We sell tin toys for play indoors and want to add a wind-up tin toy excavator on tracks, with a grab hung from a boom.
Children should be able to dig, lift, swing round and drop small loads with it.

1. Volume: 30,000 a year.
2. No batteries. Winding takes 0.3 N m at most, and the key can't be taken off and lost.
3. One control raises, stops and lowers the grab. A second one makes it close on the floor and open in the air, with a push of 5 N at most. That control survives a push or pull of 30 N.
4. With 30 g in the grab and the boom at its lowest setting, it lifts at least 110 mm, at 30 to 100 mm/s, and holds the load when stopped.
5. One winding gives at least three full cycles with 30 g: close, raise, open, lower.
6. At the lowest setting the grab hangs at least 200 mm ahead of the cab's turning axis. The boom can be set higher by hand, without tools.
7. The cab turns full circle by hand and stays where it is put. The toy rolls when pushed.
8. On a level floor it stays upright with 50 g in the grab, at every cab angle.
9. Ready for play at the lowest boom setting, it is at most 420 mm long and 260 mm high. It weighs at most 750 g.
10. It packs without tools, and without taking anything off, into our existing carton. Seen from the side, the carton is 233 mm long and 220 mm high inside.

The designer's answer:

**What the grab asks of the winch**

The grab comes out at about 30 g. With 30 g in it, the chains carry 0.6 N; with 50 g, 0.8 N. These loads are small, so friction will decide how far one winding goes. The reach and the carton pull against each other, and they settle the boom.

**A boom that reaches 235 mm and packs in 233**

The grab hangs 235 mm ahead of the turning axis. A rigid boom for this is 262 mm from foot pin to tip pin. Stood upright on its foot, 52 mm above the ground, it would reach 314 mm against the carton's 220. A boom that comes off would have to be unthreaded from its chains. So it folds: a lower section of 124 mm and an upper one of 138 mm share a joint pin. In play the upper section butts on the two heads of a stop pin, 13.5 mm from the joint, and its own weight keeps it there. For packing it swings back over the roof.

A strut under the boom would fix one height. Two chain stays, doubled round pulleys at the joint, allow several. Each ends in an open clasp that takes any link. One link less shortens each strand by 2.5 mm; at 66 mm from the foot pin, that raises the boom by about 2 degrees.

Both sections are 0.5 mm steel channels with pressed ribs and triangular windows. The working chains run inside them.

**Closing the grab from the cab**

One chain with a latch in the grab is simpler, but such a latch trips at a set point and not when the child chooses. Two chains leave the choice in the cab. The holding chain carries the yoke; the closing chain passes through the yoke to the shells' hinge.

Each chain has a zinc drum. The closing drum is fast on the shaft and the holding drum is loose, coupled to it by a fibre washer under a 4 N spring. Left alone, they turn together. The rear rod pushes a pointed catch into the holding drum's 28 teeth. That drum stops, the coupling slips, and the hinge moves toward or away from the yoke.

Shutting the shells takes 41 mm of chain. Lugs on the drums limit the slip to 342 degrees. On a 13 mm core with 1.4 mm chain this gives π × 14.4 × 342/360 = 43 mm. A 12 mm core would give 40 mm and leave the grab ajar.

**Holding and lowering**

The same spring presses the closing drum on the motor plate through a second fibre washer. At a friction of 0.3 and a radius of 5.7 mm it holds 0.3 × 4 × 5.7 = 6.8 N mm, against 0.6 N × 7.2 mm = 4.3 N mm from the loaded grab.

Letting the grab sink by its own weight would save a reversing gear. But empty it pulls only 0.3 × 7.2 = 2.2 N mm, and the brake would hold it up. So the motor also drives it down. The roof knob turns a cam, which swings a rocker with a loose pinion. At one end the pinion drives the winch wheel, at the other an idler. In the middle its teeth stand 0.7 mm clear of both, and a finger on the rocker blocks the train.

**The spring motor**

The mainspring is 14 × 0.25 mm strip, about 1,720 mm long, and gives 14 N mm a turn. Wound solid it pulls 163 N mm, at 6 × 163/(14 × 0.25²) = 1,120 MPa, so it has to be hardened spring steel. One turn of the arbor winds π × 14.4 × 60/16 = 170 mm of chain. A rubber governor, geared up 60 times, rubs in a fixed cup and limits the speed.

The key wing folds about a bar, round which the arbor's forked end is pinched shut.

**Turning and standing**

The cab floor slides on a drawn steel turntable, 36 mm across. A 33 N spring under the chassis pulls it down, and its drag keeps the cab where it is put. The end axles are 84 mm apart and the tracks' outer edges 82 mm. The middle wheels carry the tracks' upper run.

**How the pieces are made at 30,000 a year**

- **Sheet steel:** most folded pieces come from progressive dies; flat ones are blanked in one stroke. Side and rear walls, roof, boom sections and turntable are blanked and pressed, and embosses have sloped sides. Tabs and rolled eaves join the cab without screws.
- **Zinc die casting:** wheels, drums, knob and key collar, with draft. The drums and the end wheels need side slides for their grooves.
- **Cold heading:** end axles, pins and spindles. The middle axles are only cut from wire and pinched flat at both ends. Most pins have a hollow tail, which rolls over under a light blow, so the shank stays straight.
- **Brass:** gear wheels are blanked from strip, pinions hobbed, sheaves and pulleys turned.
- **Rubber:** tracks and governor are compression moulded.
- **Springs and wire:** the mainspring is coiled from hardened strip, the other coil springs from wire. The grab's links and the pulley hooks are bent from wire.

Bought: chains, rings, plain rivets, washers and one DIN 6799 clip.

**Order of assembly**

The motor is built between its two plates, with knob and winch on the inner one, and can be run on its own. King pin, boom bracket and rear rod go on the floor first, because the motor then covers the king pin's head. Motor and walls follow, then the chassis with turntable, slew spring and washer from below. Boom, roof, key wing, stays and grab come next, and last the wheels, axles and tracks.

**Check against the brief**

1. Volume: met; every process suits 30,000 a year.
2. Winding: met, 0.163 N m plus bearing friction, against 0.3 allowed. The key stays on.
3. Controls: the knob raises, stops and lowers, met. The rod's spring takes 2.3 to 3 N of the 5 N; the tooth flanks push back on the catch with at most 43 N mm/13.2 mm × tan 25° = 1.5 N, when the fully wound motor stalls against it. That makes 4.5 N: met on paper. Shut on the floor, the grab needs 100 mm of the 110 mm of holding chain paid out; a raised boom uses part of the spare turn on the drums. A 30 N push puts about 110 MPa in the rod guide, under DC01's yield of at least 140 MPa: met. A 30 N pull bears on the thin rear wall: to be tested. If the wall gives, the rod guide must take the pull.
4. Lift: met, 125 mm open and 144 mm shut, against 110. Speed, estimated at 50 to 75 mm/s: to be tested. Holding: a margin of 1.6 at a friction of 0.3, to be tested; below 0.19 the brake needs a stronger spring, which costs cycles.
5. Three cycles: to be tested, with no reserve. Each takes 2.3 turns. On the third closing the spring still gives 96 N mm, against an estimated need of up to 94. More friction would mean a rewind, so the mainspring must get stronger before release; the winding limit leaves room.
6. Reach: met, 235 mm against 200. Boom setting: met, by the clasps.
7. Slewing and rolling: full circle and rolling met. The drag is paint on paint, so how it wears, and whether the cab then stays put, is to be tested; if not, the slew spring must pull harder.
8. Stability: met on estimated masses. With 50 g the centre of mass lies about 16 mm from the axis, inside a base of 40 mm.
9. Size and mass: met, 380 × 229 mm and about 650 g, against 420 × 260 mm and 750 g.
10. Carton: missed at the lowest boom setting, where the folded toy is 243 mm long. With each stay clasped four links shorter it is about 230 × 170 mm and fits. That leaves 50 mm above it for the grab on its side, 34 mm thick. The packer has to move the clasps; the buyer has yet to say whether that will do.

Some weak spots stay open. A side knock of about 5 N at the tip bends the thin upper boom. The key wing bends if it is forced to well over twice the winding torque. Both need thicker sheet. The tip sheaves have no chain keeper and must get one. A sharp knock while the toy is upside down can lift the cab off its seat for a moment, which calls for a stiffer slew spring.

design.py (build123d, millimetres) builds the pieces and their assembly, and ends with product, the parts list, where each made piece names the folder of its shop programs. Its other words: bodies: what moves as one, the first standing still; joins: how the copies of a body hold; joints: a tree, each at 0 in the pose drawn; stops: copies that meet at the end of a range; loops: pins that close a linkage; couples: gears, screws, belts and cables; followers: pushed along until they touch; rolls: how it runs on the floor; springs: their two ends; cables: drawn only; order: each copy with the way it comes from, and how far; show: about six seconds of the product at work; along: threaded on before the wire is fixed; pushed: stays until it is moved on; bends: pressed aside as the other moves; digs: goes into the ground; carries: the load of its use; yearly: how many are made in a year; spec: the ratings, loads, sizes and flows of such a product. Part 1 of 3:

FILE: design.py
"""Clockwork tin crawler crane with a folding lattice boom and a clamshell grab."""
from math import acos, asin, atan2, copysign, cos, degrees, dist, hypot, pi, radians, sin, sqrt, tan

from build123d import *


# Sheet, tabs and fits
LEAF, TIN, SHEET, PLATE, STRIP, STOUT, THICK = 0.3, 0.35, 0.5, 0.8, 1, 1.2, 1.5
TAB_W, TAB_LEG, SLOT_PLAY = 3, 1.6, 0.5
PLAY, RUN, END_PLAY, RIVET_PLAY, TIGHT = 0.1, 0.04, 0.2, 0.3, 0.08
PIN, PIN_SEAT, PIN_HOLE, PIN_HEAD, PIN_HEAD_H = 2, 1.97, 2.2, 3.5, 1
RIVET_HOLE, RIVET_HEAD_H = 2.1, 1.2

# Undercarriage
CHASSIS_L, CHASSIS_TOP = 93, 31
LUG_R, APRON_Z, SKIRT_Z = 4.5, 13.5, 21
TABLE_D, TABLE_BEND, DECK = 36, 2, 38
KING_D, KING_HEAD, SLEW_SPRING_L, WASHER_D, WASHER_BORE, WASHER_T = 5, 9, 7, 9, 4.3, 0.8
END_AXLES, MID_AXLES = [(-42, 13), (42, 13)], [(13, 16), (-13, 16)]
AXLE_D, AXLE_HOLE, WHEEL_Y, WHEEL_W, PINCH, PINCH_L = 2.5, 2.7, 31, 11, (4.05, 1.3), 2
TREAD_R, END_RIM_R, MID_RIM_R, RIM_T, END_HUB_L = 9.5, 11.5, 10.5, 1, 9
DISH_HOLES, DISH_HOLE_R, SPOKES, WHEEL_RIBS = 3, 7, 8, 24
TRACK_W, TRACK_T, TRACK_STRETCH, CLEAT_H, CLEATS = 8.6, 1.5, 0.8, 2, 38

# Cab; heights are above the deck
CAB_REAR, CAB_FRONT, CAB_Y, BULGE, LAP, LEDGE = -85, 30, 37.5, 7.5, 4, 1.4
EAVE, RIDGE, RIDGE_Y, CROWN, SEAM = 48, 67.5, 23.5, 2.5, 1.3
BEVEL_X, BEVEL, OVERHANG, ROOF_LIP, EMBOSS = 18, 31, 1.2, 1.3, 0.8
DOOR, DOOR_SIZE, REAR_DOOR_Z, REAR_DOOR_SIZE = (-50.5, 22.5), (24, 37), 29.5, (28, 45)
WINDOW_SIZE, BOSS_X, ROOF_BOSS_X, BOSS_D, BOSS_R = (21, 15), -1, -54, 7.5, 8
BEAD_R, BEAD_Z, WALL_CURL, ROOF_CURL = 2, 2.2, 210, 240
SIDE_TABS, FRONT_TABS, REAR_TAB_ANGLE = (-72, -28, 17), (-24, 24), 6
PORT_H, ROD_PORT = 18, (8, 6.3)
HOOD_X, HOOD_TOP, HOOD_Y, HOOD_R, HOOD_FLAT, HOOD_NOSE, HOOD_TABS = 4.5, 83.5, 12, 10, 3, 5.5, (-2, 6)
STAY_PIN, STAY_Y, STAY_LINKS, STAY_WIRE, STAY_W, CLASP_W = (6, 75), 9.5, 24, 0.6, 2.7, 3.5

# Motor; places are (x, z) from the arbor, layers run from the inner plate toward the key
ARBOR_X, ARBOR_Z = -20, 33
MOTOR_Y, MOTOR_W, MOTOR_REAR, MOTOR_FRONT, MOTOR_CORNER, BRIDGE_Z = -4.5, 24.2, -59, 28, 11, 23
MOTOR_TABS, BRIDGE_SPAN, BRIDGE_TABS, TONGUE_W = (-53, -5), (-29, 5), (-27, 0), 6
MODULE, SHIFT, BACKLASH, MAIN_TEETH, FIRST_TEETH, WHEEL_TEETH, PINION_TEETH = 0.5, 0.3, 0.06, 60, 16, 48, 12
SPINDLE_D, SPINDLE_COLLAR, PIVOT_HOLE, PIVOT_L, PINION_W, GEAR_T, IDLER_MESH = 2.5, 4.2, 2, 1.6, 3, 1.2, 23.7
ROCKER_LAYER, WHEEL_LAYER, DOG_LAYER, THIRD_LAYER, FIRST_LAYER, MAIN_LAYER, SPRING_LAYER, GOVERNOR_LAYER = 0.05, 1.4, 3.2, 4.6, 6.4, 7.6, 9.8, 11.2
ARBOR_HOLE, ARBOR_END = 4, 41.5
ARBOR_CORE, MAIN_BORE, INNER_HOLE, ARBOR_SQUARE, SQUARE_L, SHAFT_D, SHAFT_PLAY = 8, 6, 3, 4, 1.2, 2.85, 0.15
SPRING_W, SPRING_T, SPRING_PITCH, SPRING_TURNS = 14, 0.25, 0.44, 27
HOOK_RISE, HOOK_R, HOOK_L, TANG_R, TANG_L, KEYWAY_W, KEYWAY_DEPTH = 1.9, 1.3, 4, 1, 1.1, 1.5, 2.2
RATCHET_R, RATCHET_SLOTS, RATCHET_SLOT, PAWLS, PAWL_W, PAWL_ANGLE = 10.5, 18, (3.6, 1.9), 3, 3, 30
CUP_D, CUP_H, CUP_RIVET_R, GOVERNOR_W, DOG_R, DOG_W, DOG_TIP, FINGER_W, FINGER_TOP = 21, 13.5, 5.5, 11, 7.2, 2, 1.5, 1.4, 2.5
THIRD_ANGLE, GOVERNOR_ANGLE, ROCKER_ANGLE, NEUTRAL_GAP = 285, 208, 174, 1.7
TOP_GUARD_ANGLE, REAR_GUARD_ANGLE, GUARD_R, GUARD_W, GUARD_L = 100, 202, 16.5, 5, 11
KEY_L, KEY_W, KEY_T, KEY_LEAN, KEY_LAYER, KEY_BAR, KEY_FOLD = 43, 9.5, 1.2, 20, 39, 1.6, 110.5
COLLAR_D, COLLAR_W, COLLAR_LAYER = 11.5, 5, 28

# Knob and reverser
KNOB_Y, KNOB_TOP, KNOB_HOLE, BARREL_D, CAP_D, CAP_H, FLUTES = -15.5, 79.5, 18, 16, 17.5, 5, 12
KNOB_SWING, KNOB_SHAFT, CAM_R, CAM_Z, FORK_H, FORK_L, STEADY_Z = 90, 3, 7, 18.5, 4.5, 14.5, 15.6
STOP_W, STOP_H, FIN_R, FIN_W = 4, 3, 12, 2.5
ROCKER_HOLE, STUD_NECK, CLIP_D, CLIP_BORE, CLIP_T = 2.75, 3.4, 4.5, 1.94, 0.5  # E-clip DIN 6799 1.9
SPUR_ANGLE, SPUR_R = 326, 2.5  # the rocker's spur, which a rivet keeps on the plate
DETENT_R, DETENT_W, DETENT_T, DETENT_RIVETS, NOTCH_TOP = 7.3, 4, 0.4, (15, 20), 1.2

# Winch and rear rod
DRUM_D, DRUM_CORE, DRUM_W, DRUM_ROOM, DRUM_FLANGE, DRUM_BORE, HUB_SINK = 32, 13, 11.5, (3.5, 9.6), 0.9, 3, 0.3
DRUM_TEETH, TOOTH_DEPTH, TOOTH_FLANK, DRIVE_LUG, LUG_RADII, DRAFT = 28, 3.1, 25, 9, (9.5, 11.5), 1
FIBRE, THRUST = (14, 4.3, 0.5), (7, 3.2, 0.5)  # washers: outside, bore, thickness
BRACKET_Y, BRACKET_W, BRACKET_TABS, KEEPER_R, CHAIN_D = 27.5, 12, (-4, 4), 16.5, 1.4
HANDLE_X, HANDLE_D, HANDLE_H, ROD_Z, ROD_W, EYE_D = -102.5, 5.3, 9.5, 4.4, 6, 14
ROD_STROKE, ROD_SHOULDER, ROD_END, ROD_NECK, ROD_NOSE = 3, -57, -38, 4.6, 3
CATCH_REAR, CATCH_Y, CATCH_NOSE = -90.5, 10.1, 3.3
GUIDE_X, GUIDE_RIVETS, ROD_LUG_X, GUIDE_WALL, GUIDE_H = -78, (-88, -82), -42, 1.7, 8

# Boom; each section is measured from the joint pin, along its web and down from it
JOINT, LOWER_ANGLE, UPPER_ANGLE, LOWER_L, UPPER_L = (120.5, 142), 43.5, 40.5, 124, 138
WEB_DROP, WEB_START, WEB_SHORT, BOOM_BEND, CHEEK_DROP, TIP_DROP, PIN_DROP, STOP_DROP, STOP_HEAD, STOP_HEAD_H, EAR_R = 3, 5, 3, 1.5, 16, 14, 9.5, 13.5, 2.9, 1.5, 3.5
JOINT_Y, FOOT_Y, TIP_Y, LUFF, FOLD = 10, 7.5, 6, 46.9, 150.8
FOOT_DROP, HEEL_L, FOOT_WEB, FOOT_TABS, NOSE_Y = 6.5, 4.5, (17, 29), (21.5, 36.5), 13
POSTS, POST_PITCH, POST_W, CHORD, WEB_WINDOW_L = 5, 27, 4, 3.2, 14.5
LOWER_LATTICE, UPPER_LATTICE = (5.7, 7, 12), (7.7, 6.2, 13)  # the first post; top and length of the cheeks' windows
WEB_RIB, DIAGONAL_RIB, POST_RIB, RIB_SLOPE, WINDOW_RIM = 0.8, 0.7, 1.1, 45, 0.3
JOINT_PIN, JOINT_HOLE, PULLEY_D, PULLEY_CORE, PULLEY_W, PULLEY_RIM, PULLEY_FLARE = 2.5, 2.7, 11, 5.8, 5.4, 0.6, 1
GUARD_WIRE, GUARD_BEND, GUARD_ARM, GUARD_LEG = 0.8, 1.2, 5.4, 4.2
SHEAVE_D, SHEAVE_CORE, SHEAVE_W, GROOVE_AT, KEEPER_W, KEEPER_GAP = 8, 5.6, 5, 1.6, 9, 0.6

# Grab; a shell is measured down its back and inward from it
HINGE_Z, SHELL_R, SHELL_Y, SHELL_SHIFT, SHELL_LEAN, SHELL_SWING = 97.5, 35, 15.5, 0.45, 5, 73.1
BACK_TOP, BACK_END, LIP_L, LIP_ANGLE, SHELL_EAR, SHELL_EAR_R, RIM_ENDS, RIM_W = -20, 8, 3.5, 20, (-18, 6), 3.2, ((-7, 32.5), (-14.5, 9.5)), 1.2
TEETH, TOOTH_PITCH, TOOTH_WIDTHS, TOOTH_ROOT, TOOTH_TIP, TOOTH_SET, TOOTH_CURVE, TOOTH_R = 4, 7.2, (3, 2.5, 1.3), 1.2, 2.4, 26, 38, 5
LINK_L, LINK_WIRE, LINK_EYE, EYE_ANGLE, LINK_TAIL = 51, 0.8, 1.5, 290, 1.5
YOKE_W, YOKE_H, YOKE_SKIRT, EYE_W, EYE_H = 11, 6.5, 3, 4, 4.2
STIRRUP_W, STIRRUP_Y, STIRRUP_H, WEIGHT_D, WEIGHT_L, WEIGHT_DROP = 7.5, 13.9, 7.5, 5.5, 26.3, 7
RING_R, RING_WIRE, CHAIN_HOLE = 1.85, 0.8, 1.6
TAG_BOOM, TAG_SHELL, TAG_SAG = (48.5, 14.3), (-18, 10), (151, 0, 63)


def polar(r, angle, origin=(0, 0)):
    return origin[0] + r * cos(radians(angle)), origin[1] + r * sin(radians(angle))


def bearing(a, b):
    return degrees(atan2(b[1] - a[1], b[0] - a[0]))


def across(x, y, z, turn=0):
    """A place whose axis points to the key side."""
    return Pos(x, y, z) * Rot(X=90) * Rot(Z=turn)


# Places that follow from the sizes
FLAT, FLIP, HALF, UP = Location(), Rot(Y=180), Rot(Z=180), (Align.CENTER, Align.CENTER, Align.MIN)
MESH = MODULE * (WHEEL_TEETH + PINION_TEETH) / 2
SECOND = (-MODULE * (MAIN_TEETH + FIRST_TEETH) / 2, 0)
THIRD = polar(MESH, THIRD_ANGLE, SECOND)
FOURTH = polar(MESH, GOVERNOR_ANGLE, THIRD)
NIP = (MESH + sqrt((MESH + NEUTRAL_GAP) ** 2 - IDLER_MESH**2 / 4), IDLER_MESH / 2)
WINCH, IDLER = (polar(hypot(*NIP), ROCKER_ANGLE + side * bearing((0, 0), NIP), SECOND) for side in (1, -1))
ROCK = bearing((0, 0), NIP) - degrees(acos(hypot(*NIP) / 2 / MESH))
TUMBLER = polar(MESH, ROCKER_ANGLE + ROCK, SECOND)
CAM_THROW = CAM_Z * tan(radians(ROCK)) + PLAY / 2
CUP_RIVETS = [polar(CUP_RIVET_R, a, FOURTH) for a in (0, 180)]
KNOB_X, KNOB_LAYER = ARBOR_X + SECOND[0], MOTOR_Y - KNOB_Y
ARBOR_D, ARBOR_SEAT = ARBOR_HOLE - RUN, MAIN_BORE - RUN
PIVOTS = [(PIVOT_HOLE, at) for at in (SECOND, THIRD, FOURTH, IDLER)]
INNER_BEARINGS, OUTER_BEARINGS = [(INNER_HOLE, (0, 0)), (ARBOR_HOLE, WINCH), *PIVOTS], [(ARBOR_HOLE, (0, 0)), *PIVOTS]
KNOB_H = KNOB_TOP - ARBOR_Z - BRIDGE_Z
DRUM_FACES = [MOTOR_Y + PLATE + k * (FIBRE[2] + DRUM_W) for k in range(3)]
BRAKE_Y = DRUM_FACES[2] - HUB_SINK + THRUST[2]
WINCH_X, WINCH_Z = ARBOR_X + WINCH[0], ARBOR_Z + WINCH[1]
PINION_LAYERS = {"tumbler": ROCKER_LAYER + PLATE + PLAY, "third": WHEEL_LAYER + (GEAR_T - PINION_W) / 2, "governor": DOG_LAYER + PLATE}
NECK_Y = CATCH_Y - THICK
REAR_R = (CAB_Y**2 + BULGE**2) / (2 * BULGE)
REAR_CENTRE = CAB_REAR - BULGE + REAR_R
CHASSIS_W = 2 * (WHEEL_Y - END_PLAY)
KING_GRIP = DECK - CHASSIS_TOP + SHEET + SLEW_SPRING_L
GRAB_Y = SHELL_Y + SHELL_SHIFT + RIVET_PLAY
LOWER = Pos(JOINT[0], 0, JOINT[1]) * Rot(Y=180 - LOWER_ANGLE)
UPPER = Pos(JOINT[0], 0, JOINT[1]) * Rot(Y=-UPPER_ANGLE) * Rot(X=180)
FOOT, TIP = (LOWER * Pos(LOWER_L, 0, FOOT_DROP)).position, (UPPER * Pos(UPPER_L, 0, PIN_DROP)).position
BUTT = (LOWER * Pos(Z=STOP_DROP)).position
LOWER_SECTION, UPPER_SECTION = (LOWER_L, JOINT_Y, FOOT_Y, CHEEK_DROP, LOWER_LATTICE), (UPPER_L, JOINT_Y + PLAY + SHEET, TIP_Y, TIP_DROP, UPPER_LATTICE)
LOWER_PINS = [(JOINT_HOLE, (0, 0)), (PIN_HOLE, (0, STOP_DROP)), (PIN_HOLE, (LOWER_L, FOOT_DROP)), (CHAIN_HOLE, TAG_BOOM)]
UPPER_PINS = [(JOINT_HOLE, (0, 0)), (PIN_HOLE, (UPPER_L, PIN_DROP))]
PULLEY_Y = JOINT_Y + SHEET + 2 * PLAY
SHOULDER_Y = PULLEY_Y + PULLEY_W + PLAY
EARS_Y, TOE_X = FOOT_Y + RIVET_PLAY + STRIP, FOOT.X + HEEL_L + 1
GRAB_X = TIP.X + (SHEAVE_CORE + CHAIN_D) / 2
SHELL = Rot(Y=-90 - SHELL_LEAN) * Rot(Z=180) * Pos(0, SHELL_SHIFT, -SHELL_R)
EAR = (SHELL * Pos(SHELL_EAR[0], 0, SHELL_EAR[1])).position
YOKE_Z = HINGE_Z + EAR.Z + sqrt(LINK_L**2 - EAR.X**2)
STAY_FROM, STAY_TO = Vector(STAY_PIN[0], STAY_Y, DECK + STAY_PIN[1]), Vector(JOINT[0], PULLEY_Y + PULLEY_W / 2, JOINT[1])


# Features, added to the part that is being built
def outline(*corners):
    """A polygon; a third number rounds that corner."""
    with BuildSketch() as sketch:
        Polygon(*[c[:2] for c in corners], align=None)
        for x, y, radius in [c for c in corners if len(c) == 3]:
            fillet(sketch.vertices().sort_by_distance((x, y, 0))[0], radius)
    return sketch.sketch


def panel(face, t, *corners, mode=Mode.ADD):
    extrude(face * outline(*corners), t, dir=Plane(face).z_dir, mode=mode)


def leg(face, t, length, width):
    panel(face, t, (0, -width / 2), (length, -width / 2), (length, width / 2), (0, width / 2))
    return face * Pos(length)


def bend(face, t, width, angle, at=(0, 0), heading=0, r=None):
    """Bends the sheet up from the edge at 'at'; gives the face beyond, its x pointing outward."""
    edge, r = face * Pos(*at) * Rot(Z=heading), r or t
    axis = edge * Pos(Z=t + r if angle > 0 else -r)
    revolve(edge * Pos(Z=t / 2) * Face.make_rect(width, t, Plane.YZ), Axis((0, 0, 0), (0, -angle, 0)).located(axis), abs(angle))
    return axis * Rot(Y=-angle) * axis.inverse() * edge


def tab(face, t, at, heading, through, way, closed):
    """A tab that passes a sheet and is then bent over it."""
    r = t / 2
    end = leg(face * Pos(*at) * Rot(Z=heading), t, through - r, TAB_W)
    leg(bend(end, t, TAB_W, 90 * way, r=r) if closed else leg(end, t, pi / 2 * t, TAB_W), t, TAB_LEG, TAB_W)


def round_tab(r, t, z, closed):
    """(radius, z) corners of a tab under a round wall; it passes a sheet whose underside is at z and is then bent inward."""
    inner, under = r - t, z - t
    bent = [(r, under, 1.5 * t), (inner - TAB_LEG, under), (inner - TAB_LEG, z), (inner, z, t / 2)]
    return bent if closed else [(r, under - TAB_LEG), (inner, under - TAB_LEG)]


def lance(face, t, width, length, way=1):
    """Cuts a lug free and bends it up or down from the face's origin; gives the lug's face."""
    gap, flat = max(1.5 * t, 0.7), length + 2.2 * t + 1
    slots(face, t, (flat + gap, width + 2 * gap), ((flat + gap) / 2 - 1, 0))
    return bend(leg(face * Pos(-1), t, 1, width), t, width, 90 * way)


def holes(face, t, d, *spots):
    with Locations(face * Pos(Z=t / 2)), Locations(*spots):
        Cylinder(d / 2, 2 * t, mode=Mode.SUBTRACT)


def slots(face, t, size, *spots):
    with Locations(face * Pos(Z=t / 2)), Locations(*spots):
        Box(*size, t, mode=Mode.SUBTRACT)


def tab_slot(t):
    return TAB_W + 0.3, t + SLOT_PLAY


def turned(*corners, mode=Mode.ADD):
    """Revolves (radius, z) corners about Z."""
    revolve(Plane.XZ * outline(*corners), Axis.Z, mode=mode)


def steps(z, *lengths):
    """Stacks (diameter, length) cylinders from z upward."""
    for d, length in lengths:
        with Locations((0, 0, z)):
            Cylinder(d / 2, length, align=UP)
        z += length


def head(z, d, height):
    turned((0, z), (d / 2, z), (d / 2, z + height, 0.45 * abs(height)), (0, z + height))


def rivet_end(z, shank, d, height, closed):
    """A head that is set after fitting, or the tail that it is set from."""
    head(z, d, height) if closed else turned((0, z), (shank / 2, z), (shank / 2, end := z + 0.95 * height * (d / shank) ** 2), (0, end))


def gear_teeth(teeth, shift, width):
    """Involute spur teeth of 20 degrees, the first on +x."""
    pitch, pressure = MODULE * teeth / 2, radians(20)
    base, root, tip = pitch * cos(pressure), pitch + MODULE * (shift - 1.25), pitch + MODULE * (shift + 1)
    half = (MODULE * (pi / 2 + 2 * shift * tan(pressure)) - BACKLASH) / (2 * pitch) + tan(pressure) - pressure
    flank = [(r, degrees(half - tan(a := acos(min(base / r, 1))) + a)) for r in (root, (root + tip) / 2, tip)]
    rise, fall = ([polar(r, side * a) for r, a in flank] for side in (-1, 1))
    with BuildSketch() as tooth:
        with BuildLine():
            ThreePointArc(*rise)
            ThreePointArc(*fall)
            Line(rise[2], fall[2])
            Line(rise[0], fall[0])
        make_face()
    with BuildSketch() as wheel:
        Circle(root)
        with PolarLocations(0, teeth):
            add(tooth.sketch)
    extrude(wheel.sketch, width)


def hollow_end(z, d, closed):
    """A semi-tubular tail under z. It rolls over under a light blow, so that the shank neither swells nor bows."""
    end = z - (0.2 if closed else 0.6) * d
    turned((0, z), *([(0.75 * d, z), (0.75 * d, end, 0.18 * d)] if closed else [(d / 2, z), (d / 2, end)]), (0, end))
    turned((0, z + 0.3 * d), (0.35 * d, z + 0.2 * d), (0.35 * d, end), (0, end), mode=Mode.SUBTRACT)


def bead(path, inset):
    """A rib with round ends, pressed out along the foot of a wall."""
    ends = [Plane(path @ 0, z_dir=-(path % 0)), Plane(path @ 1, z_dir=path % 1)]
    with BuildPart() as rib:
        with BuildSketch(ends[0]):
            Circle(BEAD_R - inset)
        sweep(path=path)
        with Locations(*ends):
            Sphere(BEAD_R - inset, 0, align=UP)
    add(rib.part)


def boss(x, y, z, inset):
    """A round dimple, pressed up from the face at z."""
    with Locations((x, y, z - sqrt(BOSS_R**2 - BOSS_D**2 / 4))):
        Sphere(BOSS_R - inset, rotation=(90, 0, 0))


def headed_pin(grip, closed, d=PIN, head_d=PIN_HEAD, head_h=PIN_HEAD_H):
    with BuildPart() as pin:
        steps(-grip / 2, (d, grip))
        head(grip / 2, head_d, head_h)
        hollow_end(-grip / 2, d, closed)
    return pin.part


def shouldered_rivet(grip, shoulder, closed):
    with BuildPart() as rivet:  # it is set against its shoulder, on which the other piece runs
        steps(0, (LINK_TAIL, grip), (PIN, shoulder))
        head(grip + shoulder, PIN_HEAD, SHEET)
        hollow_end(0, LINK_TAIL, closed)
    return rivet.part


# Undercarriage
def make_chassis():
    t, r, axles = SHEET, SHEET / 2, sorted(END_AXLES + MID_AXLES)
    top, x, y, root = Pos(Z=CHASSIS_TOP - t), CHASSIS_L / 2 - t - r, CHASSIS_W / 2 - t - r, CHASSIS_TOP - t - r
    lugs = [corner for at, z in axles for corner in ((at - LUG_R, SKIRT_Z, 1), (at - LUG_R, z - LUG_R, 4), (at + LUG_R, z - LUG_R, 4), (at + LUG_R, SKIRT_Z, 1))]
    inside = CHASSIS_W / 2 - t - 0.05
    with BuildPart() as chassis:  # a folded box; the aprons butt between the sides
        leg(top * Pos(-x), t, 2 * x, 2 * y)
        for face in (top, top * HALF):
            side = bend(face, t, 2 * x, -90, (0, y), 90, r) * Rot(Z=90) * Pos(Y=-root)
            panel(side, t, (-x, root), (-CHASSIS_L / 2, root - r), *lugs[1:-1], (CHASSIS_L / 2, root - r), (x, root))
            holes(side, t, AXLE_HOLE, *axles)
            apron = bend(face, t, 2 * y, -90, (x, 0), 0, r) * Rot(Z=90) * Pos(Y=-root)
            panel(apron, t, (-y, root), (-inside, root - r), (-inside, APRON_Z), (inside, APRON_Z), (inside, root - r), (y, root))
        slots(top, t, tab_slot(t), *[Rot(Z=k * 90) * Pos(Y=(TABLE_D - t) / 2) for k in range(4)])
        holes(top, t, KING_D + 2 * PLAY, (0, 0))
    return chassis.part


def table_top(inset):
    return [(0, DECK - PLATE - inset), (TABLE_D / 2 - inset, DECK - PLATE - inset, TABLE_BEND - inset)]


def make_turntable(closed=True):
    with BuildPart() as table:  # a drawn cup, whose rim is trimmed to leave four tabs
        turned(*table_top(0), *round_tab(TABLE_D / 2, SHEET, CHASSIS_TOP - SHEET, closed), *table_top(SHEET)[::-1])
        with GridLocations(TABLE_D + TAB_W, TABLE_D + TAB_W, 2, 2):
            Box(TABLE_D, TABLE_D, CHASSIS_TOP, align=UP, mode=Mode.SUBTRACT)
        Hole(KING_D / 2 + PLAY)
    return table.part

def make_end_wheel():
    bore, tread, rim, w = AXLE_HOLE / 2, TREAD_R, END_RIM_R, WHEEL_W
    with BuildPart() as wheel:
        turned((bore + 0.2, 0), (2.7, 0), (2.95, 5.3, 0.5), (8.2, 5.3, 0.5), (8.5, 0), (rim, 0), (rim, RIM_T - PLAY), (tread, RIM_T, 0.3), (tread, w - RIM_T, 0.3),
               (rim, w - RIM_T + PLAY), (rim, w, 0.6), (8.6, w, 1), (8.2, 6.5, 0.3), (5.9, 6.5), (5.3, 7.3, 0.5), (4.7, 6.5), (3.7, 6.5), (3.4, END_HUB_L, 1.8), (bore, END_HUB_L))
        with PolarLocations(DISH_HOLE_R, DISH_HOLES, 80):
            Cylinder(0.8, w, align=UP, mode=Mode.SUBTRACT)
    return wheel.part


def make_middle_wheel():
    bore, root, face, w = AXLE_HOLE / 2, TREAD_R - 0.6, WHEEL_W - 0.6, WHEEL_W
    with BuildPart() as wheel:
        turned((bore + 0.35, 0), (2.7, 0), (3.05, face - 1.2, 0.5), (root - 1.6, face - 1.2, 0.5), (root - 1.25, 0), (root - 0.2, 0), (root, w - RIM_T),
               (MID_RIM_R, w - RIM_T), (MID_RIM_R, w, 0.5), (8.8, w), (8.5, face), (2.7, face), (2.4, w), (bore, w))
        with PolarLocations(root - 0.2, WHEEL_RIBS):
            Cone(0.5, 0.8, w - RIM_T, align=UP)
        with Locations((0, 0, face)), PolarLocations(5.6, SPOKES):
            Box(6.6, 1, 0.5, align=UP)
    return wheel.part


def make_track():
    with BuildPart() as track:
        with BuildSketch() as band:
            offset(outline(*END_AXLES, *MID_AXLES), TREAD_R + TRACK_T)
            run = band.wire()
            for k in range(CLEATS):
                at, way = run @ (k / CLEATS), run % (k / CLEATS)
                with Locations(Pos(at) * Rot(Z=bearing((0, 0), (way.X, way.Y)))):
                    add(outline((-1.9, 0), (-1.1, -CLEAT_H), (1.1, -CLEAT_H), (1.9, 0), (0, CLEAT_H)))
            offset(outline(*END_AXLES, *MID_AXLES), TREAD_R - TRACK_STRETCH, mode=Mode.SUBTRACT)
        extrude(amount=TRACK_W)
    return track.part


def make_end_axle(closed=True):
    return headed_pin(2 * (WHEEL_Y + END_HUB_L), closed, AXLE_D, 4)


def make_middle_axle(closed=True):
    half = WHEEL_Y + WHEEL_W
    with BuildPart() as axle:
        Cylinder(AXLE_D / 2, 2 * (half if closed else half + PINCH_L))
        if closed:  # both ends are pinched flat outside the wheels
            with BuildSketch(Plane.XY.offset(half), Plane.XY.offset(-half - PINCH_L)):
                SlotOverall(*PINCH, rotation=135)
            extrude(amount=PINCH_L)
    return axle.part


def make_king_pin(closed=True):  # it runs in the turntable and in the chassis; the washer is riveted against its shoulder
    tail = WASHER_BORE - PLAY
    with BuildPart() as pin:
        head(0, KING_HEAD, 1.6)
        steps(-KING_GRIP - WASHER_T, (tail, WASHER_T), (KING_D, KING_GRIP))
        rivet_end(-KING_GRIP - WASHER_T, tail, 6.5, -1.2, closed)
    return pin.part


def make_slew_spring():
    return tube(8, 6, SLEW_SPRING_L)


def rear_tabs():
    return [Pos(REAR_CENTRE) * Rot(Z=side * REAR_TAB_ANGLE) * Pos(TIN / 2 - REAR_R) * Rot(Z=90) for side in (-1, 1)]


def make_floor():
    edge, front, toe, lug_l = CAB_Y + LEDGE, CAB_FRONT + LEDGE, TOE_X + LEDGE, GUIDE_H - PLATE
    face, flank = Pos(Z=-PLATE), NOSE_Y + toe - front
    with BuildPart() as floor:
        with BuildSketch(face):
            add(outline((-100, -edge), (front, -edge, 1.5), (front, -flank, 2), (toe, -NOSE_Y, 2), (toe, NOSE_Y, 2), (front, flank, 2), (front, edge, 1.5), (-100, edge)))
            with Locations((REAR_CENTRE, 0)):
                Circle(REAR_R + LEDGE, mode=Mode.INTERSECT)
        extrude(amount=PLATE)
        lug = lance(face * Pos(ROD_LUG_X - PLATE), PLATE, ROD_W, lug_l)
        leg(lug, PLATE, lug_l, ROD_W)
        slots(lug, PLATE, (THICK + 0.3, ROD_NOSE + 0.3), (ROD_Z + THICK / 2 - PLATE, 0))
        keeper_l = FOOT.Z - DECK - SHEAVE_D / 2 - KEEPER_GAP - PLATE  # a lug close under the foot sheaves keeps slack chains in their grooves
        leg(lance(face * Pos(FOOT.X + 1.5 * PLATE) * HALF, PLATE, KEEPER_W, keeper_l), PLATE, keeper_l, KEEPER_W)
        slots(face, PLATE, tab_slot(TIN), *[(x, side * (CAB_Y - TIN / 2)) for x in SIDE_TABS for side in (-1, 1)], *rear_tabs())
        slots(face, PLATE, tab_slot(TIN)[::-1], *[(CAB_FRONT - TIN / 2, y) for y in FRONT_TABS])
        slots(face, PLATE, tab_slot(PLATE), *[(ARBOR_X + x, y) for x in MOTOR_TABS for y in (MOTOR_Y + PLATE / 2, MOTOR_Y - MOTOR_W - PLATE / 2)])
        slots(face, PLATE, tab_slot(STRIP), *[(x, side * (EARS_Y - STRIP / 2)) for x in FOOT_TABS for side in (-1, 1)])
        holes(face, PLATE, KING_D + PLAY, (0, 0))
        holes(face, PLATE, RIVET_HOLE, *[(x, 0) for x in GUIDE_RIVETS])
    return floor.part


def side_form(inset, hand):
    """All that lies behind a side wall's face: the door, the seam flange, the foot's bead and, on the key side, a boss stand out."""
    with BuildPart() as form:
        panel(Location(Plane.YZ.offset(-100)), 200, (-10, -10), (EAVE + 10, -10), (EAVE + 10, 5), (EAVE - TIN + inset, 5), (EAVE - TIN + inset, -inset, 2 * TIN + inset), (-10, -inset))
        with BuildSketch(Pos(hand * DOOR[0], DOOR[1], -inset)):
            RectangleRounded(DOOR_SIZE[0] - inset / 2, DOOR_SIZE[1] - inset / 2, 1.6)
        extrude(amount=EMBOSS, taper=52)
        bead(Edge.make_line(*[(hand * x, BEAD_Z, EMBOSS - BEAD_R) for x in (CAB_REAR + LAP + BEAD_R, CAB_FRONT - LAP - BEAD_R)]), inset)
        if hand > 0:
            boss(BOSS_X, ARBOR_Z, 0, inset)
    return form.part


def seam(edge, length, angle, r, closed):
    """The flanges of wall and roof are rolled up together at the eave, and lock both ways."""
    bend(edge, TIN, length, angle, r=r) if closed else leg(edge, TIN, radians(abs(angle)) * (r + TIN / 2), length)


def side_wall(hand, closed):
    rear, front = hand * (CAB_REAR + 1.2), hand * (CAB_FRONT - 1.2)
    seam_rear, seam_front = hand * (CAB_REAR + LAP + 0.5), hand * (CAB_FRONT - LAP - 0.5)
    face = Pos(Z=-TIN)
    with BuildPart() as wall:
        panel(face, TIN + SEAM, (rear, 0), (front, 0), (front, EAVE - 1.5), (seam_front, EAVE - 1.5), (seam_front, EAVE + 1),
              (seam_rear, EAVE + 1), (seam_rear, EAVE - 1.5), (rear, EAVE - 1.5))
        add(side_form(0, hand), mode=Mode.INTERSECT)
        add(side_form(TIN, hand), mode=Mode.SUBTRACT)
        seam(Location(Plane(((seam_rear + seam_front) / 2, EAVE, SEAM), (0, 0, 1), (0, -1, 0))), abs(seam_front - seam_rear), WALL_CURL, TIN, closed)
        for x in SIDE_TABS:
            tab(face, TIN, (hand * x, 0), -90, PLATE, -1, closed)
        if hand > 0:
            slots(face, TIN, WINDOW_SIZE, (ARBOR_X, ARBOR_Z))
    return wall.part


def make_right_wall(closed=True):
    return side_wall(1, closed)


def make_left_wall(closed=True):
    return side_wall(-1, closed)


def roof_form(inset, lip=True):
    """All that lies under the roof's face: crown, boss, slopes, flat seam flanges, front bevel and rear lip."""
    crown_r = (RIDGE_Y**2 + CROWN**2) / (2 * CROWN)
    slope = bearing((RIDGE_Y, EAVE + TIN), (CAB_Y, RIDGE))
    eave = (CAB_Y - inset * tan(radians(slope / 2)), EAVE + TIN - inset)
    side = [polar(35, 180 - slope, eave), (*eave, 2 * TIN + inset), (CAB_Y + 10, eave[1]), (CAB_Y + 10, -10)]
    with BuildPart() as form:
        with BuildSketch(Plane.YZ.offset(-100)) as section:
            add(outline(*side, *[(-y, *rest) for y, *rest in side[::-1]]))
            with Locations((0, RIDGE + CROWN - crown_r)):
                Circle(crown_r - inset, mode=Mode.INTERSECT)
            fillet(section.vertices().group_by(Axis.Y)[-1], 2.5 - inset)
        extrude(amount=140)
        bevel = Plane(Pos(BEVEL_X, 0, RIDGE) * Rot(Y=BEVEL)).offset(-inset)
        split(bisect_by=bevel, keep=Keep.BOTTOM)
        if lip:
            boss(ROOF_BOSS_X, 0, RIDGE + CROWN, inset)
            fillet(form.faces().filter_by(bevel).edges().sort_by(Axis.X)[:-1], 1.5 - inset)
            with Locations((REAR_CENTRE, 0)):
                Cylinder(REAR_R + OVERHANG - inset, 200, mode=Mode.INTERSECT)
            fillet(form.faces().sort_by(Axis.X)[0].edges().filter_by_position(Axis.Z, EAVE - 1, 100), 1 - inset)
    return form.part


def make_roof(closed=True):
    length, middle = CAB_FRONT - CAB_REAR - 2, (CAB_FRONT + CAB_REAR) / 2
    with BuildPart() as roof:
        with Locations((CAB_FRONT + OVERHANG, 0, 0)):
            Box(140, 2 * (CAB_Y + SEAM), 80, align=(Align.MAX, Align.CENTER, Align.MIN))
        add(roof_form(0), mode=Mode.INTERSECT)
        add([roof_form(TIN), roof_form(ROOF_LIP, lip=False)], mode=Mode.SUBTRACT)
        for side in (-1, 1):
            seam(Pos(middle, side * (CAB_Y + SEAM), EAVE) * Rot(Z=side * 90), length, -ROOF_CURL, 2 * TIN, closed)
        holes(Pos(Z=RIDGE - 5), 10, KNOB_HOLE, (KNOB_X, KNOB_Y))
        slots(Pos(Z=RIDGE - 5), 10, tab_slot(TIN), *[(x, side * (HOOD_Y - TIN / 2)) for x in HOOD_TABS for side in (-1, 1)])
    return roof.part


def rear_form(inset):
    """All that lies inside the rear wall's face, with its raised door and the foot's bead."""
    with BuildPart() as door:
        with BuildSketch(Plane.ZY.offset(BULGE - CAB_REAR - 1.5)), Locations((REAR_DOOR_Z, 0)):
            RectangleRounded(REAR_DOOR_SIZE[1] - 4 * inset, REAR_DOOR_SIZE[0] - 4 * inset, 5 - 2 * inset)
        extrude(amount=2.4, taper=60)
        with Locations((REAR_CENTRE, 0)):
            Cylinder(REAR_R + EMBOSS - inset, 200, mode=Mode.INTERSECT)
    with BuildPart() as form:
        with BuildSketch(Plane.XY.offset(-10)) as plan:
            with Locations((REAR_CENTRE, 0)):
                Circle(REAR_R - inset)
            with Locations((CAB_REAR, 0)):
                Rectangle(30, 2 * (CAB_Y + TIN - inset), mode=Mode.INTERSECT)
            fillet(plan.vertices().group_by(Axis.X)[0], 1 - inset)
        extrude(amount=90)
        add(door.part)
        reach = degrees(asin((CAB_Y - LAP - BEAD_R) / REAR_R))
        bead(Edge.make_circle(REAR_R + EMBOSS - BEAD_R, Plane((REAR_CENTRE, 0, BEAD_Z)), 180 - reach, 180 + reach), inset)
    return form.part


def make_rear_wall(closed=True):
    with BuildPart() as wall:
        panel(across(0, 50, 0), 100, (-100, 0), (CAB_REAR + LAP, 0), (CAB_REAR + LAP, 75), (-100, 75))
        add(rear_form(0), mode=Mode.INTERSECT)
        add(rear_form(TIN), mode=Mode.SUBTRACT)
        add(roof_form(TIN, lip=False), mode=Mode.INTERSECT)
        slots(FLAT, ROD_PORT[1], (10, ROD_PORT[0]), (CAB_REAR - BULGE, 0))
        section, span = outline((REAR_R - TIN, 0), (REAR_R, 0), *round_tab(REAR_R, TIN, -PLATE, closed)), degrees(TAB_W / REAR_R)
        for side in (-1, 1):
            revolve(Pos(REAR_CENTRE) * Rot(Z=180 + side * REAR_TAB_ANGLE - span / 2) * Rot(X=90) * section, Axis((REAR_CENTRE, 0, 0), (0, 0, 1)), span)
    return wall.part


def make_front_wall(closed=True):
    half, top = CAB_Y - TIN, RIDGE - (CAB_FRONT - BEVEL_X) * tan(radians(BEVEL)) - 0.5
    gable = CAB_Y - 0.5 - (top - EAVE) * (CAB_Y - RIDGE_Y) / (RIDGE - EAVE)
    with BuildPart() as wall:
        panel(FLAT, TIN, (-half, 0), (half, 0), (half, EAVE), (gable, top, 2), (-gable, top, 2), (-half, EAVE))
        for side in (-1, 1):
            leg(bend(FLAT, TIN, EAVE, 90, (side * half, EAVE / 2), 90 - side * 90), TIN, LAP - 2 * TIN, EAVE)
        for y in FRONT_TABS:
            tab(FLAT, TIN, (y, 0), -90, PLATE, 1, closed)
        slots(FLAT, TIN, (2 * (EARS_Y + RIVET_PLAY), PORT_H), (0, PORT_H / 2))
    return wall.part


def make_hood(closed=True):
    half = HOOD_Y - 2 * TIN
    drop = HOOD_TOP - RIDGE - CROWN * (1 - ((HOOD_Y - TIN) / RIDGE_Y) ** 2) - 2 * TIN
    top = Pos(Z=-TIN)
    with BuildPart() as hood:
        cheek = bend(top, TIN, HOOD_FLAT, -90, (HOOD_FLAT / 2, half), 90) * Pos(Y=HOOD_FLAT / 2)
        panel(cheek, TIN, (0, -HOOD_NOSE, 2.4), (drop, -HOOD_NOSE), (drop, HOOD_R), (0, HOOD_R, HOOD_R - PLAY))
        slots(cheek, TIN, (0.8, 4), (0, 2))
        holes(cheek, TIN, PIN_HOLE, (HOOD_TOP - STAY_PIN[1] - 2 * TIN, HOOD_X - STAY_PIN[0]))
        for x in HOOD_TABS:
            tab(cheek, TIN, (drop, HOOD_X - x), 0, TIN + 0.05, -1, closed)
        mirror(about=Plane.XZ)
        leg(top, TIN, HOOD_FLAT, 2 * half)
        leg(bend(top, TIN, 2 * half, -90, heading=180, r=HOOD_R), TIN, HOOD_TOP - RIDGE - CROWN - HOOD_R - TIN, 2 * half)
    return hood.part


def make_stay_pin(closed=True):
    return headed_pin(2 * HOOD_Y, closed)


def tube(outer, bore, length):
    with BuildPart() as part:
        Cylinder(outer / 2, length, align=UP)
        Hole(bore / 2)
    return part.part


# Clockwork
def tongues():
    """The inner plate's bent tongues: root, heading, width and the places of their tabs along them."""
    middle = sum(BRIDGE_SPAN) / 2
    return [((MOTOR_REAR + 2 * PLATE, 0), 180, TONGUE_W, [0]), ((MOTOR_FRONT - 2 * PLATE, 0), 0, TONGUE_W, [0]),
            ((middle, BRIDGE_Z - 2 * PLATE), 90, BRIDGE_SPAN[1] - BRIDGE_SPAN[0], [middle - x for x in BRIDGE_TABS])]


def motor_plate(margin, bearings, closed):
    rear, front, top = MOTOR_REAR - margin, MOTOR_FRONT + margin, BRIDGE_Z + margin
    corner = [(front - MOTOR_CORNER, -ARBOR_Z, 1), (front, MOTOR_CORNER - ARBOR_Z, 1)]  # cut away over the king pin's head
    panel(FLAT, PLATE, (rear, -ARBOR_Z, 1), *corner, (front, top, 5), (rear, top, 5))
    for d, at in bearings:  # shaved, so that the fine teeth keep their depth of mesh
        holes(FLAT, PLATE, d, at)
    for x, way in zip(MOTOR_TABS, (-1, 1)):
        tab(FLAT, PLATE, (x, -ARBOR_Z), -90, PLATE, way, closed)


def make_inner_plate(closed=True):
    with BuildPart() as plate:
        motor_plate(-2 * PLATE - 1, INNER_BEARINGS, closed)
        for at, heading, width, tabs in tongues():
            tongue = bend(leg(Pos(*at) * Rot(Z=heading) * Pos(-1), PLATE, 1, width), PLATE, width, 90)
            end = leg(tongue, PLATE, MOTOR_W - PLATE, width)
            for y in tabs:
                tab(end, PLATE, (0, y), 0, PLATE, 1, closed)
        bridge = tongue * Pos(KNOB_LAYER - PLATE, at[0] - SECOND[0])
        holes(bridge, PLATE, KNOB_SHAFT + 0.2, (0, 0))
        holes(bridge, PLATE, RIVET_HOLE, *[(DETENT_R, -x) for x in DETENT_RIVETS])
        slots(bridge, PLATE, (DETENT_W + 1, 16.5), (DETENT_R, -4.25))
        leg(bend(bridge, PLATE, STOP_W, -90, (0, SECOND[0] - BRIDGE_SPAN[0]), 90), PLATE, STOP_H, STOP_W)  # the knob's stop
        slots(Pos(*WINCH), PLATE, tab_slot(PLATE), *[(x, side * (KEEPER_R + PLATE / 2)) for x in BRACKET_TABS for side in (-1, 1)])
        with BuildSketch():
            for angle, swing, width in ((ROCKER_ANGLE, ROCK - 0.4, STUD_NECK + 2 * PLAY), (SPUR_ANGLE, ROCK + 1, PIN + RIVET_PLAY)):  # the stud's slot alone ends the swing
                SlotArc(Edge.make_three_point_arc(*[polar(MESH, angle + a, SECOND) for a in (-swing, 0, swing)]), width)
        extrude(amount=PLATE, mode=Mode.SUBTRACT)
    return plate.part


def make_outer_plate(closed=True):
    with BuildPart() as plate:
        motor_plate(2, OUTER_BEARINGS, closed)
        # Two guards keep the running-down coil off the rocker's fork and the spindles, and make it spread toward the front tongue
        for root in (Rot(Z=TOP_GUARD_ANGLE) * Pos(GUARD_R + 2 * PLATE) * HALF, Rot(Z=REAR_GUARD_ANGLE) * Pos(GUARD_R - PLATE)):
            leg(lance(root, PLATE, GUARD_W, GUARD_L, -1), PLATE, GUARD_L, GUARD_W)
        reach = MOTOR_W - PLATE - KNOB_LAYER + SPINDLE_D  # a forked tongue steadies the knob spindle under the cam
        fork = leg(lance(Pos(SECOND[0], STEADY_Z - PLATE) * Rot(Z=90), PLATE, TONGUE_W, reach, -1), PLATE, reach, TONGUE_W)
        slots(fork, PLATE, (3.2 * SPINDLE_D, SPINDLE_D + PLAY), (0, 0))
        holes(FLAT, PLATE, RIVET_HOLE, *CUP_RIVETS)
        slots(FLAT, PLATE, tab_slot(PLATE), *[(x, BRIDGE_Z - PLATE / 2) for x in BRIDGE_TABS])
        slots(FLAT, PLATE, tab_slot(PLATE)[::-1], (MOTOR_REAR + PLATE / 2, 0), (MOTOR_FRONT - PLATE / 2, 0))
    return plate.part

def make_arbor(closed=True, cut=True):
    seat, core, r = MAIN_LAYER - PLAY, MAIN_LAYER + GEAR_T + PLAY, ARBOR_CORE / 2
    with BuildPart() as arbor:
        steps(-PIVOT_L, (INNER_HOLE - RUN, PIVOT_L + seat), (ARBOR_SEAT, core - seat), (ARBOR_CORE, MOTOR_W - PLAY - core), (ARBOR_D, ARBOR_END - MOTOR_W + PLAY))
        end = arbor.edges().sort_by(Axis.Z)[-1]
        fillet(end, 1.5) if closed else chamfer(end, 0.4)
        with Locations(Pos(Z=seat) * Rot(Z=KEY_LEAN)):  # the square is staked over the ratchet
            Box(ARBOR_SQUARE, ARBOR_SQUARE, LEAF if closed else SQUARE_L, align=(Align.CENTER, Align.CENTER, Align.MAX))
        if closed:
            steps(seat - LEAF - 0.45, (ARBOR_SEAT, 0.45))
        if cut:  # the mainspring's tang slides into a keyway with a rounded lip
            with BuildSketch(Plane.YZ.offset(r)), Locations((-TANG_R - KEYWAY_W / 2, SPRING_LAYER + END_PLAY + SPRING_W)):
                SlotCenterToCenter(2 * SPRING_W, KEYWAY_W, rotation=90)
            extrude(amount=-KEYWAY_DEPTH, mode=Mode.SUBTRACT)
            panel(Pos(Z=core), MOTOR_W, (r - TANG_R - 0.02, -TANG_R), (r + 0.02, -TANG_R, TANG_R), (r + 0.02, 1), (r + 1, -3), (r - TANG_R - 0.02, -2), mode=Mode.SUBTRACT)
            fork = Pos(Z=KEY_LAYER) * Rot(Z=KEY_LEAN)  # the forked end is pinched shut round the wing's bar
            holes(fork * across(0, 5, 0), 10, PIN_SEAT, (0, 0))
            slots(fork, ARBOR_END - KEY_LAYER, (END_PLAY if closed else KEY_T + PLAY, ARBOR_CORE), (0, 0))
    return arbor.part


def mainspring_radii():
    """Radii of the half turns of the part-wound coil, from the arbor outward; the last one sweeps out to the frame."""
    coil = [(ARBOR_CORE + SPRING_T + k * SPRING_PITCH) / 2 for k in range(2 * SPRING_TURNS - 1)]
    return [*coil, (coil[-1] + MOTOR_FRONT - PLATE / 2 - HOOK_R) / 2]


def make_mainspring():
    with BuildPart() as spring:
        with BuildSketch():
            with BuildLine() as path:
                x, knee = mainspring_radii()[0], TANG_R + SPRING_T / 2
                tang = Line((x - knee - TANG_L, -knee), (x - knee, -knee))
                JernArc(tang @ 1, (1, 0), knee, 90)
                for k, r in enumerate(mainspring_radii()):
                    x = (JernArc((x, 0), (0, (-1) ** k), r, 180) @ 1).X
                rise = Line((x, 0), (x, HOOK_RISE))
                hook = JernArc(rise @ 1, (0, 1), HOOK_R, -180)
                Line(hook @ 1, hook @ 1 - (0, HOOK_L))
            trace(path.line, SPRING_T)
        extrude(amount=SPRING_W)
    return spring.part


def make_main_gear():
    with BuildPart() as gear:
        gear_teeth(MAIN_TEETH, -SHIFT, GEAR_T)
        Hole(MAIN_BORE / 2)
        with BuildSketch(), PolarLocations(RATCHET_R, RATCHET_SLOTS):
            RectangleRounded(*RATCHET_SLOT, 0.3)
        extrude(amount=GEAR_T, mode=Mode.SUBTRACT)
    return gear.part


def make_ratchet():
    inner, outer = RATCHET_R - PAWL_W / 2, RATCHET_R + PAWL_W / 2
    with BuildPart() as ratchet:  # the pawls' square ends bear flat on the sides of the main gear's slots
        Cylinder(4.5, LEAF, align=UP)
        for face in (Rot(Z=k * 360 / PAWLS) * Pos(Y=-0.8) for k in range(PAWLS)):
            panel(face, LEAF, (-PAWL_W, 0), (-PAWL_W, -outer, PAWL_W), (outer, -outer, outer - PLAY), (outer, 0), (inner, 0), (inner, -inner, inner - 1), (0, -inner, 0.9), (0, 0))
            leg(bend(face, LEAF, PAWL_W, PAWL_ANGLE, (RATCHET_R, 0), 90, 4 * LEAF), LEAF, 1.1, PAWL_W)
        slots(FLAT, LEAF, (ARBOR_SQUARE + 0.05, ARBOR_SQUARE + 0.05), (0, 0))
    return ratchet.part


def make_gear_wheel():
    with BuildPart() as wheel:
        gear_teeth(WHEEL_TEETH, -SHIFT, GEAR_T)
        Hole(SPINDLE_D / 2)
    return wheel.part


def make_pinion(teeth=PINION_TEETH):
    with BuildPart() as pinion:
        gear_teeth(teeth, SHIFT, PINION_W)
        Hole(SPINDLE_D / 2)
    return pinion.part


def make_first_pinion():
    return make_pinion(FIRST_TEETH)


SPINDLE_SEATS = {  # layers: a knurl, the collar that both wheels are pressed against, a knurl
    "second": (WHEEL_LAYER - 0.3, WHEEL_LAYER + GEAR_T, FIRST_LAYER, FIRST_LAYER + PINION_W),
    "third": (PINION_LAYERS["third"], PINION_LAYERS["third"] + PINION_W, THIRD_LAYER, THIRD_LAYER + GEAR_T + 0.3),
    "governor": (DOG_LAYER - 0.3, PINION_LAYERS["governor"] + PINION_W, GOVERNOR_LAYER, GOVERNOR_LAYER + GOVERNOR_W)}


def make_spindle(kind="second"):
    (a, b, c, d), plain, knurl, pivot = SPINDLE_SEATS[kind], SPINDLE_D - RUN, SPINDLE_D + TIGHT, (PIVOT_HOLE - RUN, PIVOT_L + END_PLAY)
    with BuildPart() as spindle:  # the plain lengths lead the wheels on
        steps(-PIVOT_L, pivot, (plain, a - END_PLAY), (knurl, b - a), (SPINDLE_COLLAR, c - b), (knurl, d - c), (plain, MOTOR_W - END_PLAY - d), pivot)
    return spindle.part


def make_third_spindle():
    return make_spindle("third")


def make_governor_spindle():
    return make_spindle("governor")


def make_stop_dog():
    with BuildPart() as dog:
        Cylinder(SPINDLE_D, PLATE, align=UP)
        Hole(SPINDLE_D / 2)
        arm = leg(Pos(DOG_W), PLATE, DOG_R - DOG_W - 1.5 * PLATE, DOG_W)
        leg(bend(arm, PLATE, DOG_W, -90), PLATE, DOG_LAYER - PLATE - DOG_TIP, DOG_W)
    return dog.part


def make_governor():
    with BuildPart() as governor:  # two weights on thin arms fly out against the cup
        with BuildSketch():
            with PolarLocations(0, 2):
                add(outline((-1, 0), (-1, -11), (11, -11), (11, 8), (3.7, 8, 0.5), (3.7, -8.3, 0.5), (1, -9, 0.5), (1, 0)))
            Circle(CUP_D / 2 - 0.4, mode=Mode.INTERSECT)
            Circle(2.6)
        extrude(amount=GOVERNOR_W)
        Hole((SPINDLE_D - 0.3) / 2)
    return governor.part


def cup_form(inset):
    with BuildPart() as form:
        turned((0, inset), (CUP_D / 2 + SHEET - inset, inset, 3 * SHEET - inset), (CUP_D / 2 + SHEET - inset, 2 * CUP_H), (0, 2 * CUP_H))
    return form.part


def make_governor_cup():
    with BuildPart() as cup:
        add(cup_form(0))
        add(cup_form(SHEET), mode=Mode.SUBTRACT)
        split(bisect_by=Plane.XY.offset(CUP_H), keep=Keep.BOTTOM)
        holes(FLAT, SHEET, SPINDLE_D + 1, (0, 0))
        holes(FLAT, SHEET, RIVET_HOLE, (-CUP_RIVET_R, 0), (CUP_RIVET_R, 0))
    return cup.part


def make_rocker():
    half, low, top = CAM_R + PLAY - PLATE, CAM_Z - FORK_H / 2, CAM_Z + FORK_H / 2
    aside = degrees(asin(DOG_R / dist(SECOND, FOURTH)))
    finger, root, w = Rot(Z=bearing(SECOND, FOURTH) + aside), DOG_R / tan(radians(aside)) - 1.5 * PLATE, FINGER_W / 2
    with BuildPart() as rocker:
        panel(FLAT, PLATE, (-3.5, -3.5, 3), (3.5, -3.5, 3), (3.5, low - 4, 2), (half, low - 1), (half, top), (-half, top), (-half, low - 1), (-3.5, low - 4, 2))
        for angle, r in ((ROCKER_ANGLE, 3.2), (SPUR_ANGLE, SPUR_R)):
            panel(Rot(Z=angle), PLATE, (0, -r), (MESH + r, -r, r - 0.2), (MESH + r, r, r - 0.2), (0, r))
        # In the middle setting the finger's tip stands in the stop dog's path; it leaves it before the tumbler's teeth touch
        panel(finger, PLATE, (0, -3), (15, -5.2, 3), (root - 1, -3.2, 1), (root - 1, -w, 0.4), (root, -w), (root, w), (19, w, 1), (16, -1.8, 3), (0, 2))
        leg(bend(finger, PLATE, FINGER_W, 90, (root, 0)), PLATE, FINGER_TOP - ROCKER_LAYER - 2 * PLATE, FINGER_W)
        for side in (-1, 1):
            leg(bend(FLAT, PLATE, FORK_H, 90, (side * half, CAM_Z), 90 - side * 90), PLATE, FORK_L, FORK_H)
        holes(FLAT, PLATE, SPINDLE_D, (0, 0))
        holes(FLAT, PLATE, ROCKER_HOLE, polar(MESH, ROCKER_ANGLE))
        holes(FLAT, PLATE, LINK_TAIL + PLAY, polar(MESH, SPUR_ANGLE))
    return rocker.part


def make_rocker_rivet(closed=True):  # with the stud's head it keeps the rocker flat on the plate, and the finger clear of the running dog
    return shouldered_rivet(PLATE, PLATE + 2 * PLAY, closed)


def make_rocker_stud(grooved=True):
    tip = SPINDLE_D - PLAY
    with BuildPart() as stud:
        head(-PLATE - 2 * PLAY, 5, -0.8)
        steps(-PLATE - 2 * PLAY, (STUD_NECK, PLATE + 2 * PLAY), (ROCKER_HOLE + TIGHT, PLATE + PLAY), (SPINDLE_D - RUN, PINION_W), (tip, END_PLAY),
              (CLIP_BORE if grooved else tip, CLIP_T + 0.05), (tip, PLATE))
    return stud.part


def make_knob_spindle():
    cam_top = CAM_Z + STOUT / 2 - BRIDGE_Z
    with BuildPart() as spindle:  # knurled under the cam and the knob
        steps(cam_top - 4, (SPINDLE_D, 2), (KNOB_SHAFT + TIGHT, 2), (5, -cam_top - PLATE - PLAY), (KNOB_SHAFT + TIGHT, KNOB_H - 2.2 + PLATE))
    return spindle.part


def make_cam():
    with BuildPart() as cam:
        with Locations((0, -CAM_THROW)):
            Cylinder(CAM_R, STOUT, align=UP)
        Hole(KNOB_SHAFT / 2)
    return cam.part


def make_detent_leaf():
    t, r, slope, ramp = DETENT_T, 4 * DETENT_T, 35, 1.4
    root = (2 * r + t) * sin(radians(slope)) + ramp * cos(radians(slope))
    with BuildPart() as leaf:  # it presses into the knob's notches with 3 N
        leg(Pos(root), t, DETENT_RIVETS[1] + 3 - root, DETENT_W)
        crest = leg(bend(FLAT, t, DETENT_W, slope, (root, 0), 180, r), t, ramp, DETENT_W)
        leg(bend(crest, t, DETENT_W, -2 * slope, r=r), t, ramp, DETENT_W)
        holes(FLAT, t, RIVET_HOLE, *[(x, 0) for x in DETENT_RIVETS])
    return leaf.part


# Knob and key
def make_knob_barrel():
    r, bore, top = BARREL_D / 2, KNOB_SHAFT / 2, KNOB_H - CAP_H
    with BuildPart() as barrel:
        with BuildSketch(Pos((STOP_W + FIN_W) / 2, 0, 0.6)):  # two fins stop the cam on its dead centres
            Rectangle(FIN_W, 2 * FIN_R)
        extrude(amount=FIN_W, taper=1)
        holes(FLAT, top, BARREL_D - 1, (0, 0))
        turned((bore, top - 4), (bore + PLAY, top - 4.2), (bore + 0.5, 0), (3, 0), (3.4, top - 1.3, 0.5),
               (r - 1.6, top - 1.3, 0.5), (r - 1.1, 0.6), (r + 0.2, 0.6), (r - 0.2, top, 0.4), (bore, top))
        for setting in (-1, 0, 1):  # detent notches for lower, stop and raise
            panel(Rot(Z=setting * KNOB_SWING) * across(0, -5, NOTCH_TOP), 5, (0, 0.35, 1.5), (-2, -1.05), (2, -1.05), mode=Mode.SUBTRACT)
    return barrel.part


def make_knob_cap():
    r, bore = CAP_D / 2, KNOB_SHAFT / 2
    with BuildPart() as cap:
        turned((bore, 0), (3, 0), (3.2, CAP_H - 1.7, 0.5), (r - 2.1, CAP_H - 1.7, 0.5), (r - 1.9, 0), (r, 0),
               (r - 0.15, CAP_H, 0.6), (6, CAP_H), (5.4, CAP_H - 0.5), (0, CAP_H - 0.5), (0, CAP_H - 1.7), (bore, CAP_H - 1.7))
        with PolarLocations(r + 0.5, FLUTES, 180 / FLUTES):
            Cone(1.1, 1.3, CAP_H, align=UP, mode=Mode.SUBTRACT)
    return cap.part


def make_key_collar():
    r, bore, back, w = COLLAR_D / 2, (ARBOR_D - TIGHT) / 2, MOTOR_W + PLATE + END_PLAY - COLLAR_LAYER, COLLAR_W
    with BuildPart() as collar:
        turned((bore, 0.6), (bore + PLAY, 0.4), (bore + 0.3, back), (3.2, back), (3.45, 2, 0.5), (r, 2),
               (r - PLAY, w - 0.6), (r - 1, w - 0.6), (r - 1.2, w), (3.6, w), (3.3, w - 1.5), (bore, w - 1.5))
    return collar.part


def make_key_wing():
    face, half, root, eye = Pos(Z=-KEY_T / 2), KEY_L / 2, -KEY_BAR / 2, ARBOR_END - KEY_LAYER + 0.4
    with BuildPart() as wing:  # it folds about the bar behind its window, whose corners are tight in the arbor's eye
        panel(face, KEY_T, (root, -half, 2.5), (root + KEY_W, -half, 5.5), (root + KEY_W, half, 5.5), (root, half, 2.5))
        with BuildSketch(face * Pos((eye - root) / 2)):
            RectangleRounded(eye + root, ARBOR_D + RIVET_PLAY, 0.2)
        extrude(amount=KEY_T, mode=Mode.SUBTRACT)
    return wing.part
